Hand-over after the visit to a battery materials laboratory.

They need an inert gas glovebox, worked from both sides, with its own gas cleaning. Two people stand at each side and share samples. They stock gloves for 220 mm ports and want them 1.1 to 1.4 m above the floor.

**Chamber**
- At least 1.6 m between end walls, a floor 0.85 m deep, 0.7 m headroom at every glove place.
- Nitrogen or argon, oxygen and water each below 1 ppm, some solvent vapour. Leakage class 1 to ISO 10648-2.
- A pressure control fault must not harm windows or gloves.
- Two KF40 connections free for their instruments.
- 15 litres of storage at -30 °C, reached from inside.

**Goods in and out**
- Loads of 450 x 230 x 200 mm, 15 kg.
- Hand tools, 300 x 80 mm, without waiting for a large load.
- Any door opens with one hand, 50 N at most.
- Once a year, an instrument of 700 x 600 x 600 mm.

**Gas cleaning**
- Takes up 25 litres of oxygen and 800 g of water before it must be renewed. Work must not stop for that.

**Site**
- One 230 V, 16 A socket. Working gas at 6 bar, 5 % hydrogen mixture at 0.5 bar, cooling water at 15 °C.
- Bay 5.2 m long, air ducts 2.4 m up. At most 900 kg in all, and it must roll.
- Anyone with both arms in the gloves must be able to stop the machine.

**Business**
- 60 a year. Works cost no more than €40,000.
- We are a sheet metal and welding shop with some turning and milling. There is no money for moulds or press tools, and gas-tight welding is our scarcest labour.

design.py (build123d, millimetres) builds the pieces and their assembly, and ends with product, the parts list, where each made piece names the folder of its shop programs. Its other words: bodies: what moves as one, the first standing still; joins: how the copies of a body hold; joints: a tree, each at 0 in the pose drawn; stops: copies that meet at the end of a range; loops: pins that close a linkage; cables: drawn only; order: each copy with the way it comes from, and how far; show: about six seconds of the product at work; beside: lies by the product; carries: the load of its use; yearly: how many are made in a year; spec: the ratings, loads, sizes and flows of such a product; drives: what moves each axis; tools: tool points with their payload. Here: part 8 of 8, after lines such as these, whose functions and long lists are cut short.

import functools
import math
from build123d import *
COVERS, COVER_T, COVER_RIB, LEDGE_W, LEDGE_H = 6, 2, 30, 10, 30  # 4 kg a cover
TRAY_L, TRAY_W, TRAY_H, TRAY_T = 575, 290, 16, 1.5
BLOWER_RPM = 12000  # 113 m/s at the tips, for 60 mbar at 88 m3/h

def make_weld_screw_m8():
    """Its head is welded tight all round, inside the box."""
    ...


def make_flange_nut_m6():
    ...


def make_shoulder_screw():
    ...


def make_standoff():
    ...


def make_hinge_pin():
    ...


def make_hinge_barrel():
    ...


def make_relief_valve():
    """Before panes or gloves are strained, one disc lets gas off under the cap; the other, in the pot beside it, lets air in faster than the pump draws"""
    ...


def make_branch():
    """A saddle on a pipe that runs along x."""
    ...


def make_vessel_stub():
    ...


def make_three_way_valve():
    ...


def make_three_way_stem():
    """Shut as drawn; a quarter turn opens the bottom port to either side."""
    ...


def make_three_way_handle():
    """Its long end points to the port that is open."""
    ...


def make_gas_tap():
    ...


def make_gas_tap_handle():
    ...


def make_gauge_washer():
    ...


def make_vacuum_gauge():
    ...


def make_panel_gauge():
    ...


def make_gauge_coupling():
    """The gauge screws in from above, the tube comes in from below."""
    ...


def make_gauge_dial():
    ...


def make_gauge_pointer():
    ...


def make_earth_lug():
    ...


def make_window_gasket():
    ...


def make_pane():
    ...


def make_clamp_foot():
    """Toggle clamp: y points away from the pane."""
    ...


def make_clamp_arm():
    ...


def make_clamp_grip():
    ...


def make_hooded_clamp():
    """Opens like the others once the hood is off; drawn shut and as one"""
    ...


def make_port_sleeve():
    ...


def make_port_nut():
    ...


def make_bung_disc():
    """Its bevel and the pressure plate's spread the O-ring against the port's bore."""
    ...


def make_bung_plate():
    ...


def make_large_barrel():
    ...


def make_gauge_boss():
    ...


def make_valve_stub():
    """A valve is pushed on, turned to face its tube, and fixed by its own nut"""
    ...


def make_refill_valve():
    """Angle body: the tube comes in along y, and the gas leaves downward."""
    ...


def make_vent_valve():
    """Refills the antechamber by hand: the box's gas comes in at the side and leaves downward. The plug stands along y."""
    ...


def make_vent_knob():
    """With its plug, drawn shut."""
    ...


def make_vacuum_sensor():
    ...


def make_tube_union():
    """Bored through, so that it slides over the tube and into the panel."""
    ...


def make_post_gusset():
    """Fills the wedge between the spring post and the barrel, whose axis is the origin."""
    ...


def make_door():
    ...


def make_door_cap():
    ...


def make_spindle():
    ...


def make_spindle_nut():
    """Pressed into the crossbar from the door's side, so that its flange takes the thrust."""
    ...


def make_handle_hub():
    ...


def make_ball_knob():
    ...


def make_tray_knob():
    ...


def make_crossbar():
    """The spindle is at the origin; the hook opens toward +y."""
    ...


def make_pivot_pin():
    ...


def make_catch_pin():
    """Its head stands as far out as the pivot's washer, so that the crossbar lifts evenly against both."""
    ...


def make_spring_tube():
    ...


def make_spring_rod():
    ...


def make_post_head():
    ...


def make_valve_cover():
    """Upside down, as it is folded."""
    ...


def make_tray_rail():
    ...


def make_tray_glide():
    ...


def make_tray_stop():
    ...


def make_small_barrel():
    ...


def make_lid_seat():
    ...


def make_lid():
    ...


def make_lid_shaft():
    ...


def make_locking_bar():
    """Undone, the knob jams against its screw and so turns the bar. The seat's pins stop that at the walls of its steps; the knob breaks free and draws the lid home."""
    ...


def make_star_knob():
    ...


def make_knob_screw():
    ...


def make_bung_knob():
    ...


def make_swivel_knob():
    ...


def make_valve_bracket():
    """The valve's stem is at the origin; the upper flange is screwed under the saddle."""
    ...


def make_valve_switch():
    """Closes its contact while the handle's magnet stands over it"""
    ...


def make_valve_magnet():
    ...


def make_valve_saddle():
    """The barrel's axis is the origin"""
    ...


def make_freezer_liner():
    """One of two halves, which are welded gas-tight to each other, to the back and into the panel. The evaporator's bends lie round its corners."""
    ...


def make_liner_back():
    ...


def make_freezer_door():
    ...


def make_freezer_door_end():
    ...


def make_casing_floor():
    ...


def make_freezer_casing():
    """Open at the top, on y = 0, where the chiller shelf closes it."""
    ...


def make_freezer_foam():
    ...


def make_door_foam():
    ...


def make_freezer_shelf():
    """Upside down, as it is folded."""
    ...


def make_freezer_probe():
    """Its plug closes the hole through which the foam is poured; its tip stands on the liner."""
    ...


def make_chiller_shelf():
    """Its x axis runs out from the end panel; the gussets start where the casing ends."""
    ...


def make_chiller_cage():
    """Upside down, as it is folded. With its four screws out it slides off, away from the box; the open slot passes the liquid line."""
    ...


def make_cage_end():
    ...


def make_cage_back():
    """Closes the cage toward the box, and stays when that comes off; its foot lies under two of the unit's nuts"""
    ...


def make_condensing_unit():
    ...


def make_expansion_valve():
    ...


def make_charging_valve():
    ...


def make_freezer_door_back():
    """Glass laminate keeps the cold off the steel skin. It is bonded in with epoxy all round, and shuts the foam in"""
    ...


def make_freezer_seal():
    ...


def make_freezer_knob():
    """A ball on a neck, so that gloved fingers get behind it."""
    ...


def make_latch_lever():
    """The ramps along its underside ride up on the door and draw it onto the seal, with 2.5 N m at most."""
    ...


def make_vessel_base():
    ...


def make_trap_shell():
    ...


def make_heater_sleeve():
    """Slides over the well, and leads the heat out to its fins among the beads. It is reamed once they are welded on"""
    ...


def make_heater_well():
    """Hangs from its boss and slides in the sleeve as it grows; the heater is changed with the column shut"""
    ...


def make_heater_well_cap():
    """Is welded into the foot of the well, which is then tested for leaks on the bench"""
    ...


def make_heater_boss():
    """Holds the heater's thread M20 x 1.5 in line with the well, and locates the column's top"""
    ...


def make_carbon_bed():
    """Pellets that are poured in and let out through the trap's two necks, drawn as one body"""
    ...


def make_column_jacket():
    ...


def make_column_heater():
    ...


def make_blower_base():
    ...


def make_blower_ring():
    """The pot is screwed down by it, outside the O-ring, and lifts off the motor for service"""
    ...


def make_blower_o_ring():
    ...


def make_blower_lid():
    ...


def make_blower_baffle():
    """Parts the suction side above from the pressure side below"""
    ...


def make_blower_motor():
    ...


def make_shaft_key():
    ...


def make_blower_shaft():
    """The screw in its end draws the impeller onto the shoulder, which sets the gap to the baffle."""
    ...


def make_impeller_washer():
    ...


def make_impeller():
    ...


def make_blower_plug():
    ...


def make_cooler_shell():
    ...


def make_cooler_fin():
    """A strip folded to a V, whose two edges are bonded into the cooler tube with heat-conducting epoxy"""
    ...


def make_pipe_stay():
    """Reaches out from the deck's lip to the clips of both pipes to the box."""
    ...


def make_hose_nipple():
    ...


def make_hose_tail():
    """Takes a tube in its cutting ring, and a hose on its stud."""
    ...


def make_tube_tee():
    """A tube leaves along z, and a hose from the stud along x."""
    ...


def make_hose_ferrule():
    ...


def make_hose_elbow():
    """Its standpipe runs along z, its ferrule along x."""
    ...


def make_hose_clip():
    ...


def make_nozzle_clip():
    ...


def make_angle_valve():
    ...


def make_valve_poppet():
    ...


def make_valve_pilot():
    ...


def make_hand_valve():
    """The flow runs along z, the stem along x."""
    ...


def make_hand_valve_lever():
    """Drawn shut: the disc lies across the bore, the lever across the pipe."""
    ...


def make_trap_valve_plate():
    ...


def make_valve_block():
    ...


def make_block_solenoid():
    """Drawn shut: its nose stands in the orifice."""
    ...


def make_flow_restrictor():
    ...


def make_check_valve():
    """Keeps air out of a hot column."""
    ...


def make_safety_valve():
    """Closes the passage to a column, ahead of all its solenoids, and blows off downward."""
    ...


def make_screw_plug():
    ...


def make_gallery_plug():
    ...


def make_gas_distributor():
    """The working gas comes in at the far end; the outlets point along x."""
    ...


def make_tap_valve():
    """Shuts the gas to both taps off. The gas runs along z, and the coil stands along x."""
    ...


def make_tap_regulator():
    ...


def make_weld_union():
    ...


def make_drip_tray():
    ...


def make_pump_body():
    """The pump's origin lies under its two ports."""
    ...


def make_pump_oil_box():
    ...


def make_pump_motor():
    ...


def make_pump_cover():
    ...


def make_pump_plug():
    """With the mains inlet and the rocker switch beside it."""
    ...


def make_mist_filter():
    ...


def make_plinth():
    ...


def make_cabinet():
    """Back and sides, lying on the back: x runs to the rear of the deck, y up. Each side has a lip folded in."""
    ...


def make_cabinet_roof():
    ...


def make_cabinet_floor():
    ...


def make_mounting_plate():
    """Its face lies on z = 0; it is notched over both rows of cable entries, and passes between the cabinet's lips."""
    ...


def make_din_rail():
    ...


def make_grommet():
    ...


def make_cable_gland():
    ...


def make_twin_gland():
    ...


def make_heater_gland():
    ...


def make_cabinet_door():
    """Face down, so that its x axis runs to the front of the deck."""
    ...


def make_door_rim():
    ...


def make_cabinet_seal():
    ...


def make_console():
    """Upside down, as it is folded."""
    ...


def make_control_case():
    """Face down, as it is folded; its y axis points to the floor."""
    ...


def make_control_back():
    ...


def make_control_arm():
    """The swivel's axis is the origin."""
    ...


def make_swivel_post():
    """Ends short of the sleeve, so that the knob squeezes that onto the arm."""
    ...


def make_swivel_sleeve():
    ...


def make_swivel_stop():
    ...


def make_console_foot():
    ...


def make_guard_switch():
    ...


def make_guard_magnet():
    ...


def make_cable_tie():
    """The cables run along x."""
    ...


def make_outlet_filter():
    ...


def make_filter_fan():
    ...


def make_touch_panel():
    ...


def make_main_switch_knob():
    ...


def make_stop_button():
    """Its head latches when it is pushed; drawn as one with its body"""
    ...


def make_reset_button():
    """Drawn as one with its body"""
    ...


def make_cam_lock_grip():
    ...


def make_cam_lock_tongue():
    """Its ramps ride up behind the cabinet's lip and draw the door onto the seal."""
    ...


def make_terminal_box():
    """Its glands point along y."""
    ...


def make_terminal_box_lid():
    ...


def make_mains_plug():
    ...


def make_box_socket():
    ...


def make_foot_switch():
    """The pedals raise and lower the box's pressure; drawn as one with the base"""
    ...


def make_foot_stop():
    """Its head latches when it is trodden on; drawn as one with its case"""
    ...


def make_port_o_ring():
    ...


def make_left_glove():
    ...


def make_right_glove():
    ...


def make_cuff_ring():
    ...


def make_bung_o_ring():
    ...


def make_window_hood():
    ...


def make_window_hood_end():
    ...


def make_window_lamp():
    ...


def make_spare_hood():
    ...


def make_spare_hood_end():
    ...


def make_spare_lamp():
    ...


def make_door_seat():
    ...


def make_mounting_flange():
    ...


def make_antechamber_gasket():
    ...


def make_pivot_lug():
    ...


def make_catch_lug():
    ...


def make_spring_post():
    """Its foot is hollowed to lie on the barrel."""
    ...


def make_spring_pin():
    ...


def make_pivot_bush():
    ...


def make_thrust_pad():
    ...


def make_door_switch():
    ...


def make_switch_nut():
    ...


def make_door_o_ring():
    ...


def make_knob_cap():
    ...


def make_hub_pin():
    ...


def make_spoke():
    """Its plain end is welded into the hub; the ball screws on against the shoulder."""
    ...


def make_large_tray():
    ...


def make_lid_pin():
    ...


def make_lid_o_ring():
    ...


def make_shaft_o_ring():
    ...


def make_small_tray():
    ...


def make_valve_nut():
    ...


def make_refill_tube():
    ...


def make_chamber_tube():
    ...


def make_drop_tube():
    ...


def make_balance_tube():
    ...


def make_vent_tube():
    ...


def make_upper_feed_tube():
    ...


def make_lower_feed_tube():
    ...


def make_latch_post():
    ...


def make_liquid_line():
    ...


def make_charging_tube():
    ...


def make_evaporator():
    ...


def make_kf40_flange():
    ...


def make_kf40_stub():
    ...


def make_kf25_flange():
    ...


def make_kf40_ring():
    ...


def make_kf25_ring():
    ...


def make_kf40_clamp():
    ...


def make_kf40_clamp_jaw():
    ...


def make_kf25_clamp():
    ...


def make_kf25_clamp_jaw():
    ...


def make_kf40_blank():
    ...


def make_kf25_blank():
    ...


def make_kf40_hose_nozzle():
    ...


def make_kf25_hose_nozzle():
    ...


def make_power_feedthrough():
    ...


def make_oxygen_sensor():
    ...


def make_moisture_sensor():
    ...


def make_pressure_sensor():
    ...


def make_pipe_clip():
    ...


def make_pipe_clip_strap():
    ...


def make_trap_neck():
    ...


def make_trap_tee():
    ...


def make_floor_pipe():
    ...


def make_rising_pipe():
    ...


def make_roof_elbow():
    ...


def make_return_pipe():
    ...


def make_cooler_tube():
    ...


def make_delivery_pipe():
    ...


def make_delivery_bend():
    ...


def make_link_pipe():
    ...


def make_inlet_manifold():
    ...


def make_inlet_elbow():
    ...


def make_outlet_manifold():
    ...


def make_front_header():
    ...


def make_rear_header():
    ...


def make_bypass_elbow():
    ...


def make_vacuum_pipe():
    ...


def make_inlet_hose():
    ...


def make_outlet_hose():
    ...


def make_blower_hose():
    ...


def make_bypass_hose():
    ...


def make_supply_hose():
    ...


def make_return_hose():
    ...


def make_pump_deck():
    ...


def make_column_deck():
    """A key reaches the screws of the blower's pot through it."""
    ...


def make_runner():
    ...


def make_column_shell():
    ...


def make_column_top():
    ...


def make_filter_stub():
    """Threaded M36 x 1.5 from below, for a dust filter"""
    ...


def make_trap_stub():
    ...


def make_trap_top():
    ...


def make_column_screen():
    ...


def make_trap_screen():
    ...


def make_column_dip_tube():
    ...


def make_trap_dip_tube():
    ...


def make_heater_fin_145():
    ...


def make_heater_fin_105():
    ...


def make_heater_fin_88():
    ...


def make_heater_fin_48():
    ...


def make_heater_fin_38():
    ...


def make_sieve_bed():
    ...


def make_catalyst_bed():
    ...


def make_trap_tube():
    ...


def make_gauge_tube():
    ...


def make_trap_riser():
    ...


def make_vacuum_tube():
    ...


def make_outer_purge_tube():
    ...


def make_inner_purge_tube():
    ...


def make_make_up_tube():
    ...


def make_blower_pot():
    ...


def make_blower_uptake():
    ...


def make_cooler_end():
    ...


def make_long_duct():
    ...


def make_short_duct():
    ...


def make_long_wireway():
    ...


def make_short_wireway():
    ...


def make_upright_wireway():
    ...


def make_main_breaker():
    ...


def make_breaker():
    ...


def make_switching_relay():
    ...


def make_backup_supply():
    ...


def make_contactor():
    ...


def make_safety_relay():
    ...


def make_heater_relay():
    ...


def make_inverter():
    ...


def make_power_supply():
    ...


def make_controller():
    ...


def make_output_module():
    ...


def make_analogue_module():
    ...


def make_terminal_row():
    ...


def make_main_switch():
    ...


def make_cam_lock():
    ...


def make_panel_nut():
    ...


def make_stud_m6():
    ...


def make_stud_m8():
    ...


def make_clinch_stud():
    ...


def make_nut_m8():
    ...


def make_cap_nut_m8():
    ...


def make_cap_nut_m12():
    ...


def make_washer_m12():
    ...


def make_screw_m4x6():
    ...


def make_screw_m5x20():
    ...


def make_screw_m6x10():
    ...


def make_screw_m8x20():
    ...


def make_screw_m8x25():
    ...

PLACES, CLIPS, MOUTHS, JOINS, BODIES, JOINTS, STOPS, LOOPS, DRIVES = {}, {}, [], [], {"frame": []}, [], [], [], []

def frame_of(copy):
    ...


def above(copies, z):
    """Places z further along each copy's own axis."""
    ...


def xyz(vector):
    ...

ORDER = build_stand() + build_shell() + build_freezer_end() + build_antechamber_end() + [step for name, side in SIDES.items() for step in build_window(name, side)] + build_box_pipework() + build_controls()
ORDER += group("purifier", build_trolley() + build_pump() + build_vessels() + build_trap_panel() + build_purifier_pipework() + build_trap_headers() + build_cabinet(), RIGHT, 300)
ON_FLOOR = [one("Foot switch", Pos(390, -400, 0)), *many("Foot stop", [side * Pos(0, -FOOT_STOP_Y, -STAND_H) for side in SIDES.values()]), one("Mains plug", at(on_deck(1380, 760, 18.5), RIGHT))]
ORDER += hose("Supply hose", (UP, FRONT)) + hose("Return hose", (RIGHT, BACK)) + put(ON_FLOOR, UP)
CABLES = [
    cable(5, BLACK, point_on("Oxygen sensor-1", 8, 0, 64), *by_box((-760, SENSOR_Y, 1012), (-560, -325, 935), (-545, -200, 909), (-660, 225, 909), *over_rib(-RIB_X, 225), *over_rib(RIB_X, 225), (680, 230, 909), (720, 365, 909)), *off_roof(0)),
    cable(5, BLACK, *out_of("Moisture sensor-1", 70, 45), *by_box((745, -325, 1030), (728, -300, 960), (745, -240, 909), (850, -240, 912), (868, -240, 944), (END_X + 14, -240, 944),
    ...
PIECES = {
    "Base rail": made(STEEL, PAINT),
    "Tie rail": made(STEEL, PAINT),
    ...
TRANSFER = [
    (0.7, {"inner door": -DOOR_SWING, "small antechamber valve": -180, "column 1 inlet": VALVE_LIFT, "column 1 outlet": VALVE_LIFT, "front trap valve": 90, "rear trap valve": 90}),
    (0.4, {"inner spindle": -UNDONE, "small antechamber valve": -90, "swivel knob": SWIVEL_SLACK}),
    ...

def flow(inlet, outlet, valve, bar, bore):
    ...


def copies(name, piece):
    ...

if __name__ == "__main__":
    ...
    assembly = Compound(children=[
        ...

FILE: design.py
        *copies("Filter stub", make_filter_stub()),  # Filter stub
        *copies("Window gasket", make_window_gasket()),  # Window gasket
        *copies("Pane", make_pane()),  # Pane
        *copies("Clamp foot", make_clamp_foot()),  # Clamp foot
        *copies("Clamp arm", make_clamp_arm()),  # Clamp arm
        *copies("Clamp grip", make_clamp_grip()),  # Clamp grip
        *copies("Hooded clamp", make_hooded_clamp()),  # Hooded clamp
        *copies("Port sleeve", make_port_sleeve()),  # Port sleeve
        *copies("Port nut", make_port_nut()),  # Port nut
        *copies("Port O-ring", make_port_o_ring()),  # Port O-ring
        *copies("Left glove", make_left_glove()),  # Left glove
        *copies("Right glove", make_right_glove()),  # Right glove
        *copies("Cuff ring", make_cuff_ring()),  # Cuff ring
        *copies("Bung disc", make_bung_disc()),  # Bung disc
        *copies("Bung plate", make_bung_plate()),  # Bung plate
        *copies("Bung O-ring", make_bung_o_ring()),  # Bung O-ring
        *copies("Bung knob", make_bung_knob()),  # Bung knob
        *copies("Window hood", make_window_hood()),  # Window hood
        *copies("Window hood end", make_window_hood_end()),  # Window hood end
        *copies("Window lamp", make_window_lamp()),  # Window lamp
        *copies("Spare hood", make_spare_hood()),  # Spare hood
        *copies("Spare hood end", make_spare_hood_end()),  # Spare hood end
        *copies("Spare lamp", make_spare_lamp()),  # Spare lamp
        *copies("Large barrel", make_large_barrel()),  # Large barrel
        *copies("Door seat", make_door_seat()),  # Door seat
        *copies("Mounting flange", make_mounting_flange()),  # Mounting flange
        *copies("Antechamber gasket", make_antechamber_gasket()),  # Antechamber gasket
        *copies("Pivot lug", make_pivot_lug()),  # Pivot lug
        *copies("Catch lug", make_catch_lug()),  # Catch lug
        *copies("Spring post", make_spring_post()),  # Spring post
        *copies("Post gusset", make_post_gusset()),  # Post gusset
        *copies("Post head", make_post_head()),  # Post head
        *copies("Pivot pin", make_pivot_pin()),  # Pivot pin
        *copies("Catch pin", make_catch_pin()),  # Catch pin
        *copies("Spring pin", make_spring_pin()),  # Spring pin
        *copies("Crossbar", make_crossbar()),  # Crossbar
        *copies("Spindle nut", make_spindle_nut()),  # Spindle nut
        *copies("Door switch", make_door_switch()),  # Door switch
        *copies("Switch nut", make_switch_nut()),  # Switch nut
        *copies("Pivot bush", make_pivot_bush()),  # Pivot bush
        *copies("Door", make_door()),  # Door
        *copies("Door cap", make_door_cap()),  # Door cap
        *copies("Thrust pad", make_thrust_pad()),  # Thrust pad
        *copies("Door O-ring", make_door_o_ring()),  # Door O-ring
        *copies("Spindle", make_spindle()),  # Spindle
        *copies("Handle hub", make_handle_hub()),  # Handle hub
        *copies("Hub pin", make_hub_pin()),  # Hub pin
        *copies("Spoke", make_spoke()),  # Spoke
        *copies("Ball knob", make_ball_knob()),  # Ball knob
        *copies("Spring tube", make_spring_tube()),  # Spring tube
        *copies("Spring rod", make_spring_rod()),  # Spring rod
        *copies("Tray rail", make_tray_rail()),  # Tray rail
        *copies("Tray glide", make_tray_glide()),  # Tray glide
        *copies("Tray stop", make_tray_stop()),  # Tray stop
        *copies("Large tray", make_large_tray()),  # Large tray
        *copies("Tray knob", make_tray_knob()),  # Tray knob
        *copies("Valve cover", make_valve_cover()),  # Valve cover
        *copies("Standoff", make_standoff()),  # Standoff
        *copies("Gauge boss", make_gauge_boss()),  # Gauge boss
        *copies("Valve stub", make_valve_stub()),  # Valve stub
        *copies("Refill valve", make_refill_valve()),  # Refill valve
        *copies("Vent valve", make_vent_valve()),  # Vent valve
        *copies("Vent knob", make_vent_knob()),  # Vent knob
        *copies("Vent tube", make_vent_tube()),  # Vent tube
        *copies("Vacuum sensor", make_vacuum_sensor()),  # Vacuum sensor
        *copies("Balance tube", make_balance_tube()),  # Balance tube
        *copies("Tube union", make_tube_union()),  # Tube union
        *copies("Vacuum gauge", make_vacuum_gauge()),  # Vacuum gauge
        *copies("Gauge washer", make_gauge_washer()),  # Gauge washer
        *copies("Gauge dial", make_gauge_dial()),  # Gauge dial
        *copies("Gauge pointer", make_gauge_pointer()),  # Gauge pointer
        *copies("Small barrel", make_small_barrel()),  # Small barrel
        *copies("Lid seat", make_lid_seat()),  # Lid seat
        *copies("Lid pin", make_lid_pin()),  # Lid pin
        *copies("Lid", make_lid()),  # Lid
        *copies("Lid O-ring", make_lid_o_ring()),  # Lid O-ring
        *copies("Lid shaft", make_lid_shaft()),  # Lid shaft
        *copies("Locking bar", make_locking_bar()),  # Locking bar
        *copies("Shaft O-ring", make_shaft_o_ring()),  # Shaft O-ring
        *copies("Star knob", make_star_knob()),  # Star knob
        *copies("Knob cap", make_knob_cap()),  # Knob cap
        *copies("Knob screw", make_knob_screw()),  # Knob screw
        *copies("Small tray", make_small_tray()),  # Small tray
        *copies("Valve bracket", make_valve_bracket()),  # Valve bracket
        *copies("Valve saddle", make_valve_saddle()),  # Valve saddle
        *copies("Three-way valve", make_three_way_valve()),  # Three-way valve
        *copies("Three-way stem", make_three_way_stem()),  # Three-way stem
        *copies("Three-way handle", make_three_way_handle()),  # Three-way handle
        *copies("Valve nut", make_valve_nut()),  # Valve nut
        *copies("Valve switch", make_valve_switch()),  # Valve switch
        *copies("Valve magnet", make_valve_magnet()),  # Valve magnet
        *copies("Gas tap", make_gas_tap()),  # Gas tap
        *copies("Gas tap handle", make_gas_tap_handle()),  # Gas tap handle
        *copies("Refill tube", make_refill_tube()),  # Refill tube
        *copies("Chamber tube", make_chamber_tube()),  # Chamber tube
        *copies("Drop tube", make_drop_tube()),  # Drop tube
        *copies("Upper feed tube", make_upper_feed_tube()),  # Upper feed tube
        *copies("Lower feed tube", make_lower_feed_tube()),  # Lower feed tube
        *copies("Freezer liner", make_freezer_liner()),  # Freezer liner
        *copies("Liner back", make_liner_back()),  # Liner back
        *copies("Freezer casing", make_freezer_casing()),  # Freezer casing
        *copies("Casing floor", make_casing_floor()),  # Casing floor
        *copies("Freezer door", make_freezer_door()),  # Freezer door
        *copies("Freezer door end", make_freezer_door_end()),  # Freezer door end
        *copies("Freezer door back", make_freezer_door_back()),  # Freezer door back
        *copies("Freezer seal", make_freezer_seal()),  # Freezer seal
        *copies("Freezer shelf", make_freezer_shelf()),  # Freezer shelf
        *copies("Evaporator", make_evaporator()),  # Evaporator
        *copies("Freezer foam", make_freezer_foam()),  # Freezer foam
        *copies("Door foam", make_door_foam()),  # Door foam
        *copies("Freezer probe", make_freezer_probe()),  # Freezer probe
        *copies("Latch post", make_latch_post()),  # Latch post
        *copies("Latch lever", make_latch_lever()),  # Latch lever
        *copies("Freezer knob", make_freezer_knob()),  # Freezer knob
        *copies("Hinge pin", make_hinge_pin()),  # Hinge pin
        *copies("Hinge barrel", make_hinge_barrel()),  # Hinge barrel
        *copies("Chiller shelf", make_chiller_shelf()),  # Chiller shelf
        *copies("Chiller cage", make_chiller_cage()),  # Chiller cage
        *copies("Cage end", make_cage_end()),  # Cage end
        *copies("Cage back", make_cage_back()),  # Cage back
        *copies("Condensing unit", make_condensing_unit()),  # Condensing unit
        *copies("Expansion valve", make_expansion_valve()),  # Expansion valve
        *copies("Charging valve", make_charging_valve()),  # Charging valve
        *copies("Liquid line", make_liquid_line()),  # Liquid line
        *copies("Charging tube", make_charging_tube()),  # Charging tube
        *copies("KF40 flange", make_kf40_flange()),  # KF40 flange
        *copies("KF40 stub", make_kf40_stub()),  # KF40 stub
        *copies("KF25 flange", make_kf25_flange()),  # KF25 flange
        *copies("KF40 ring", make_kf40_ring()),  # KF40 ring
        *copies("KF25 ring", make_kf25_ring()),  # KF25 ring
        *copies("KF40 clamp", make_kf40_clamp()),  # KF40 clamp
        *copies("KF40 clamp jaw", make_kf40_clamp_jaw()),  # KF40 clamp jaw
        *copies("KF25 clamp", make_kf25_clamp()),  # KF25 clamp
        *copies("KF25 clamp jaw", make_kf25_clamp_jaw()),  # KF25 clamp jaw
        *copies("KF40 blank", make_kf40_blank()),  # KF40 blank
        *copies("KF25 blank", make_kf25_blank()),  # KF25 blank
        *copies("KF40 hose nozzle", make_kf40_hose_nozzle()),  # KF40 hose nozzle
        *copies("KF25 hose nozzle", make_kf25_hose_nozzle()),  # KF25 hose nozzle
        *copies("Power feedthrough", make_power_feedthrough()),  # Power feedthrough
        *copies("Box socket", make_box_socket()),  # Box socket
        *copies("Oxygen sensor", make_oxygen_sensor()),  # Oxygen sensor
        *copies("Moisture sensor", make_moisture_sensor()),  # Moisture sensor
        *copies("Pressure sensor", make_pressure_sensor()),  # Pressure sensor
        *copies("Relief valve", make_relief_valve()),  # Relief valve
        *copies("Pipe clip", make_pipe_clip()),  # Pipe clip
        *copies("Pipe clip strap", make_pipe_clip_strap()),  # Pipe clip strap
        *copies("Branch", make_branch()),  # Branch
        *copies("Trap neck", make_trap_neck()),  # Trap neck
        *copies("Trap tee", make_trap_tee()),  # Trap tee
        *copies("Floor pipe", make_floor_pipe()),  # Floor pipe
        *copies("Rising pipe", make_rising_pipe()),  # Rising pipe
        *copies("Roof elbow", make_roof_elbow()),  # Roof elbow
        *copies("Return pipe", make_return_pipe()),  # Return pipe
        *copies("Cooler tube", make_cooler_tube()),  # Cooler tube
        *copies("Delivery pipe", make_delivery_pipe()),  # Delivery pipe
        *copies("Delivery bend", make_delivery_bend()),  # Delivery bend
        *copies("Link pipe", make_link_pipe()),  # Link pipe
        *copies("Inlet manifold", make_inlet_manifold()),  # Inlet manifold
        *copies("Inlet elbow", make_inlet_elbow()),  # Inlet elbow
        *copies("Outlet manifold", make_outlet_manifold()),  # Outlet manifold
        *copies("Front header", make_front_header()),  # Front header
        *copies("Rear header", make_rear_header()),  # Rear header
        *copies("Bypass elbow", make_bypass_elbow()),  # Bypass elbow
        *copies("Vacuum pipe", make_vacuum_pipe()),  # Vacuum pipe
        *copies("Inlet hose", make_inlet_hose()),  # Inlet hose
        *copies("Outlet hose", make_outlet_hose()),  # Outlet hose
        *copies("Blower hose", make_blower_hose()),  # Blower hose
        *copies("Bypass hose", make_bypass_hose()),  # Bypass hose
        *copies("Supply hose", make_supply_hose()),  # Supply hose
        *copies("Return hose", make_return_hose()),  # Return hose
        *copies("Pump deck", make_pump_deck()),  # Pump deck
        *copies("Column deck", make_column_deck()),  # Column deck
        *copies("Runner", make_runner()),  # Runner
        *copies("Pipe stay", make_pipe_stay()),  # Pipe stay
        *copies("Vessel base", make_vessel_base()),  # Vessel base
        *copies("Vessel stub", make_vessel_stub()),  # Vessel stub
        *copies("Column shell", make_column_shell()),  # Column shell
        *copies("Column top", make_column_top()),  # Column top
        *copies("Column screen", make_column_screen()),  # Column screen
        *copies("Column dip tube", make_column_dip_tube()),  # Column dip tube
        *copies("Heater sleeve", make_heater_sleeve()),  # Heater sleeve
        *copies("Heater fin 145", make_heater_fin_145()),  # Heater fin 145
        *copies("Heater fin 105", make_heater_fin_105()),  # Heater fin 105
        *copies("Heater fin 88", make_heater_fin_88()),  # Heater fin 88
        *copies("Heater fin 48", make_heater_fin_48()),  # Heater fin 48
        *copies("Heater fin 38", make_heater_fin_38()),  # Heater fin 38
        *copies("Heater well", make_heater_well()),  # Heater well
        *copies("Heater well cap", make_heater_well_cap()),  # Heater well cap
        *copies("Heater boss", make_heater_boss()),  # Heater boss
        *copies("Sieve bed", make_sieve_bed()),  # Sieve bed
        *copies("Catalyst bed", make_catalyst_bed()),  # Catalyst bed
        *copies("Column heater", make_column_heater()),  # Column heater
        *copies("Column jacket", make_column_jacket()),  # Column jacket
        *copies("Trap shell", make_trap_shell()),  # Trap shell
        *copies("Trap top", make_trap_top()),  # Trap top
        *copies("Trap stub", make_trap_stub()),  # Trap stub
        *copies("Trap screen", make_trap_screen()),  # Trap screen
        *copies("Trap dip tube", make_trap_dip_tube()),  # Trap dip tube
        *copies("Carbon bed", make_carbon_bed()),  # Carbon bed
        *copies("Trap tube", make_trap_tube()),  # Trap tube
        *copies("Gauge tube", make_gauge_tube()),  # Gauge tube
        *copies("Trap riser", make_trap_riser()),  # Trap riser
        *copies("Trap valve plate", make_trap_valve_plate()),  # Trap valve plate
        *copies("Panel gauge", make_panel_gauge()),  # Panel gauge
        *copies("Gauge coupling", make_gauge_coupling()),  # Gauge coupling
        *copies("Hand valve", make_hand_valve()),  # Hand valve
        *copies("Hand valve lever", make_hand_valve_lever()),  # Hand valve lever
        *copies("Angle valve", make_angle_valve()),  # Angle valve
        *copies("Valve poppet", make_valve_poppet()),  # Valve poppet
        *copies("Valve pilot", make_valve_pilot()),  # Valve pilot

        *copies("Outer purge tube", make_outer_purge_tube()),  # Outer purge tube
        *copies("Inner purge tube", make_inner_purge_tube()),  # Inner purge tube
        *copies("Make-up tube", make_make_up_tube()),  # Make-up tube
        *copies("Vacuum tube", make_vacuum_tube()),  # Vacuum tube
        *copies("Valve block", make_valve_block()),  # Valve block
        *copies("Block solenoid", make_block_solenoid()),  # Block solenoid
        *copies("Screw plug", make_screw_plug()),  # Screw plug
        *copies("Gallery plug", make_gallery_plug()),  # Gallery plug
        *copies("Flow restrictor", make_flow_restrictor()),  # Flow restrictor
        *copies("Check valve", make_check_valve()),  # Check valve
        *copies("Safety valve", make_safety_valve()),  # Safety valve
        *copies("Gas distributor", make_gas_distributor()),  # Gas distributor
        *copies("Tap regulator", make_tap_regulator()),  # Tap regulator
        *copies("Tap valve", make_tap_valve()),  # Tap valve
        *copies("Weld union", make_weld_union()),  # Weld union
        *copies("Blower base", make_blower_base()),  # Blower base
        *copies("Blower pot", make_blower_pot()),  # Blower pot
        *copies("Blower ring", make_blower_ring()),  # Blower ring
        *copies("Blower O-ring", make_blower_o_ring()),  # Blower O-ring
        *copies("Blower lid", make_blower_lid()),  # Blower lid
        *copies("Blower baffle", make_blower_baffle()),  # Blower baffle
        *copies("Blower uptake", make_blower_uptake()),  # Blower uptake
        *copies("Blower motor", make_blower_motor()),  # Blower motor
        *copies("Blower shaft", make_blower_shaft()),  # Blower shaft
        *copies("Impeller", make_impeller()),  # Impeller
        *copies("Shaft key", make_shaft_key()),  # Shaft key
        *copies("Impeller washer", make_impeller_washer()),  # Impeller washer
        *copies("Blower plug", make_blower_plug()),  # Blower plug
        *copies("Cooler shell", make_cooler_shell()),  # Cooler shell
        *copies("Cooler end", make_cooler_end()),  # Cooler end
        *copies("Cooler fin", make_cooler_fin()),  # Cooler fin
        *copies("Hose nipple", make_hose_nipple()),  # Hose nipple
        *copies("Hose tail", make_hose_tail()),  # Hose tail
        *copies("Tube tee", make_tube_tee()),  # Tube tee
        *copies("Hose ferrule", make_hose_ferrule()),  # Hose ferrule
        *copies("Hose elbow", make_hose_elbow()),  # Hose elbow
        *copies("Hose clip", make_hose_clip()),  # Hose clip
        *copies("Nozzle clip", make_nozzle_clip()),  # Nozzle clip
        *copies("Drip tray", make_drip_tray()),  # Drip tray
        *copies("Pump body", make_pump_body()),  # Pump body
        *copies("Pump oil box", make_pump_oil_box()),  # Pump oil box
        *copies("Pump motor", make_pump_motor()),  # Pump motor
        *copies("Pump cover", make_pump_cover()),  # Pump cover
        *copies("Pump plug", make_pump_plug()),  # Pump plug
        *copies("Mist filter", make_mist_filter()),  # Mist filter
        *copies("Long duct", make_long_duct()),  # Long duct
        *copies("Short duct", make_short_duct()),  # Short duct
        *copies("Plinth", make_plinth()),  # Plinth
        *copies("Cabinet", make_cabinet()),  # Cabinet
        *copies("Cabinet roof", make_cabinet_roof()),  # Cabinet roof
        *copies("Cabinet floor", make_cabinet_floor()),  # Cabinet floor
        *copies("Cabinet door", make_cabinet_door()),  # Cabinet door
        *copies("Door rim", make_door_rim()),  # Door rim
        *copies("Cabinet seal", make_cabinet_seal()),  # Cabinet seal
        *copies("Console", make_console()),  # Console
        *copies("Control case", make_control_case()),  # Control case
        *copies("Control back", make_control_back()),  # Control back
        *copies("Control arm", make_control_arm()),  # Control arm
        *copies("Swivel post", make_swivel_post()),  # Swivel post
        *copies("Swivel sleeve", make_swivel_sleeve()),  # Swivel sleeve
        *copies("Swivel stop", make_swivel_stop()),  # Swivel stop
        *copies("Swivel knob", make_swivel_knob()),  # Swivel knob
        *copies("Console foot", make_console_foot()),  # Console foot
        *copies("Guard switch", make_guard_switch()),  # Guard switch
        *copies("Guard magnet", make_guard_magnet()),  # Guard magnet
        *copies("Grommet", make_grommet()),  # Grommet
        *copies("Cable gland", make_cable_gland()),  # Cable gland
        *copies("Twin gland", make_twin_gland()),  # Twin gland
        *copies("Heater gland", make_heater_gland()),  # Heater gland
        *copies("Cable tie", make_cable_tie()),  # Cable tie
        *copies("Filter fan", make_filter_fan()),  # Filter fan
        *copies("Outlet filter", make_outlet_filter()),  # Outlet filter
        *copies("Mounting plate", make_mounting_plate()),  # Mounting plate
        *copies("DIN rail", make_din_rail()),  # DIN rail
        *copies("Long wireway", make_long_wireway()),  # Long wireway
        *copies("Short wireway", make_short_wireway()),  # Short wireway
        *copies("Upright wireway", make_upright_wireway()),  # Upright wireway
        *copies("Main breaker", make_main_breaker()),  # Main breaker
        *copies("Breaker", make_breaker()),  # Breaker
        *copies("Contactor", make_contactor()),  # Contactor
        *copies("Switching relay", make_switching_relay()),  # Switching relay
        *copies("Safety relay", make_safety_relay()),  # Safety relay
        *copies("Heater relay", make_heater_relay()),  # Heater relay
        *copies("Inverter", make_inverter()),  # Inverter
        *copies("Power supply", make_power_supply()),  # Power supply
        *copies("Backup supply", make_backup_supply()),  # Backup supply
        *copies("Controller", make_controller()),  # Controller
        *copies("Output module", make_output_module()),  # Output module
        *copies("Analogue module", make_analogue_module()),  # Analogue module
        *copies("Terminal row", make_terminal_row()),  # Terminal row
        *copies("Touch panel", make_touch_panel()),  # Touch panel
        *copies("Main switch", make_main_switch()),  # Main switch
        *copies("Main switch knob", make_main_switch_knob()),  # Main switch knob
        *copies("Cam lock", make_cam_lock()),  # Cam lock
        *copies("Cam lock grip", make_cam_lock_grip()),  # Cam lock grip
        *copies("Cam lock tongue", make_cam_lock_tongue()),  # Cam lock tongue
        *copies("Stop button", make_stop_button()),  # Stop button
        *copies("Reset button", make_reset_button()),  # Reset button
        *copies("Panel nut", make_panel_nut()),  # Panel nut
        *copies("Foot switch", make_foot_switch()),  # Foot switch
        *copies("Foot stop", make_foot_stop()),  # Foot stop
        *copies("Terminal box", make_terminal_box()),  # Terminal box
        *copies("Terminal box lid", make_terminal_box_lid()),  # Terminal box lid
        *copies("Earth lug", make_earth_lug()),  # Earth lug
        *copies("Mains plug", make_mains_plug()),  # Mains plug
        *copies("Stud M6", make_stud_m6()),  # Stud M6
        *copies("Stud M8", make_stud_m8()),  # Stud M8
        *copies("Clinch stud", make_clinch_stud()),  # Clinch stud
        *copies("Weld screw M8", make_weld_screw_m8()),  # Weld screw M8
        *copies("Flange nut M6", make_flange_nut_m6()),  # Flange nut M6
        *copies("Nut M8", make_nut_m8()),  # Nut M8
        *copies("Cap nut M8", make_cap_nut_m8()),  # Cap nut M8
        *copies("Cap nut M12", make_cap_nut_m12()),  # Cap nut M12
        *copies("Washer M12", make_washer_m12()),  # Washer M12
        *copies("Screw M5x20", make_screw_m5x20()),  # Screw M5x20
        *copies("Screw M4x6", make_screw_m4x6()),  # Screw M4x6
        *copies("Screw M6x10", make_screw_m6x10()),  # Screw M6x10
        *copies("Screw M8x20", make_screw_m8x20()),  # Screw M8x20
        *copies("Screw M8x25", make_screw_m8x25()),  # Screw M8x25
        *copies("Shoulder screw", make_shoulder_screw()),  # Shoulder screw
    ])

product = {
    "name": "Double-sided inert gas glovebox with purifier",
    "yearly": 60,
    "pieces": {name: entry if "bought" in entry else {"folder": name.lower().replace(" ", "_").replace("-", "_"), **entry} for name, entry in PIECES.items()},
    "bodies": BODIES,
    "joins": JOINS,
    "joints": JOINTS,
    "stops": STOPS,
    "loops": LOOPS,
    "drives": DRIVES,
    "tools": [{"on": "Large tray-1", "at": xyz(above("Large tray-1", TRAY_T)[0].position), "payload_kg": 20}],
    "cables": CABLES,
    "beside": ON_FLOOR,
    "order": ORDER,
    "show": [{"move": {**move, "blower": 720 * (k + 1)}, "seconds": seconds, "light": True} for k, (seconds, move) in enumerate(TRANSFER)],
    "carries": [{"on": [f"Well cover-{k + 1}" for k in range(COVERS)], "newtons": 1000}, {"on": ["Large tray-1"], "newtons": 200}],
    "spec": {
        "grams": 750000,  # an estimate, with the charges and the pump's oil
        "volts": 230,
        "watts": 2300,
        "rpm": BLOWER_RPM,
        "mbar": 0.1,
        "range_c": [-35, 200],
        "vacuum": ["Large barrel-1", "Small barrel-1", "Column shell-1", "Column shell-2", "Trap shell-1"],
        "wetted": ["Shell half-1", "Rear shell half-1", "Well-1", "Left panel-1", "Right panel-1", "Pane-1", "Pane-2", "Blower pot-1", "Impeller-1"],
        "meets": ["N2", "Ar", "H2"],
        "hot": {"Column heater-1": 330, "Column heater-2": 330},  # on the sheath, for 200 in the bed
        "flows": [flow("KF40 stub-10", "KF40 hose nozzle-1", "evacuation valve", -1, 15), flow("Vessel stub-2", "KF40 stub-12", "column 1 outlet", 0.02, 10)],
        "mates": [[copy, f"{copy[:4]} flange", xyz(frame_of(copy).origin), xyz(frame_of(copy).z_dir)] for copy in [*[f"KF40 stub-{k}" for k in range(1, 10)], "KF25 flange-1"]],
    },
}
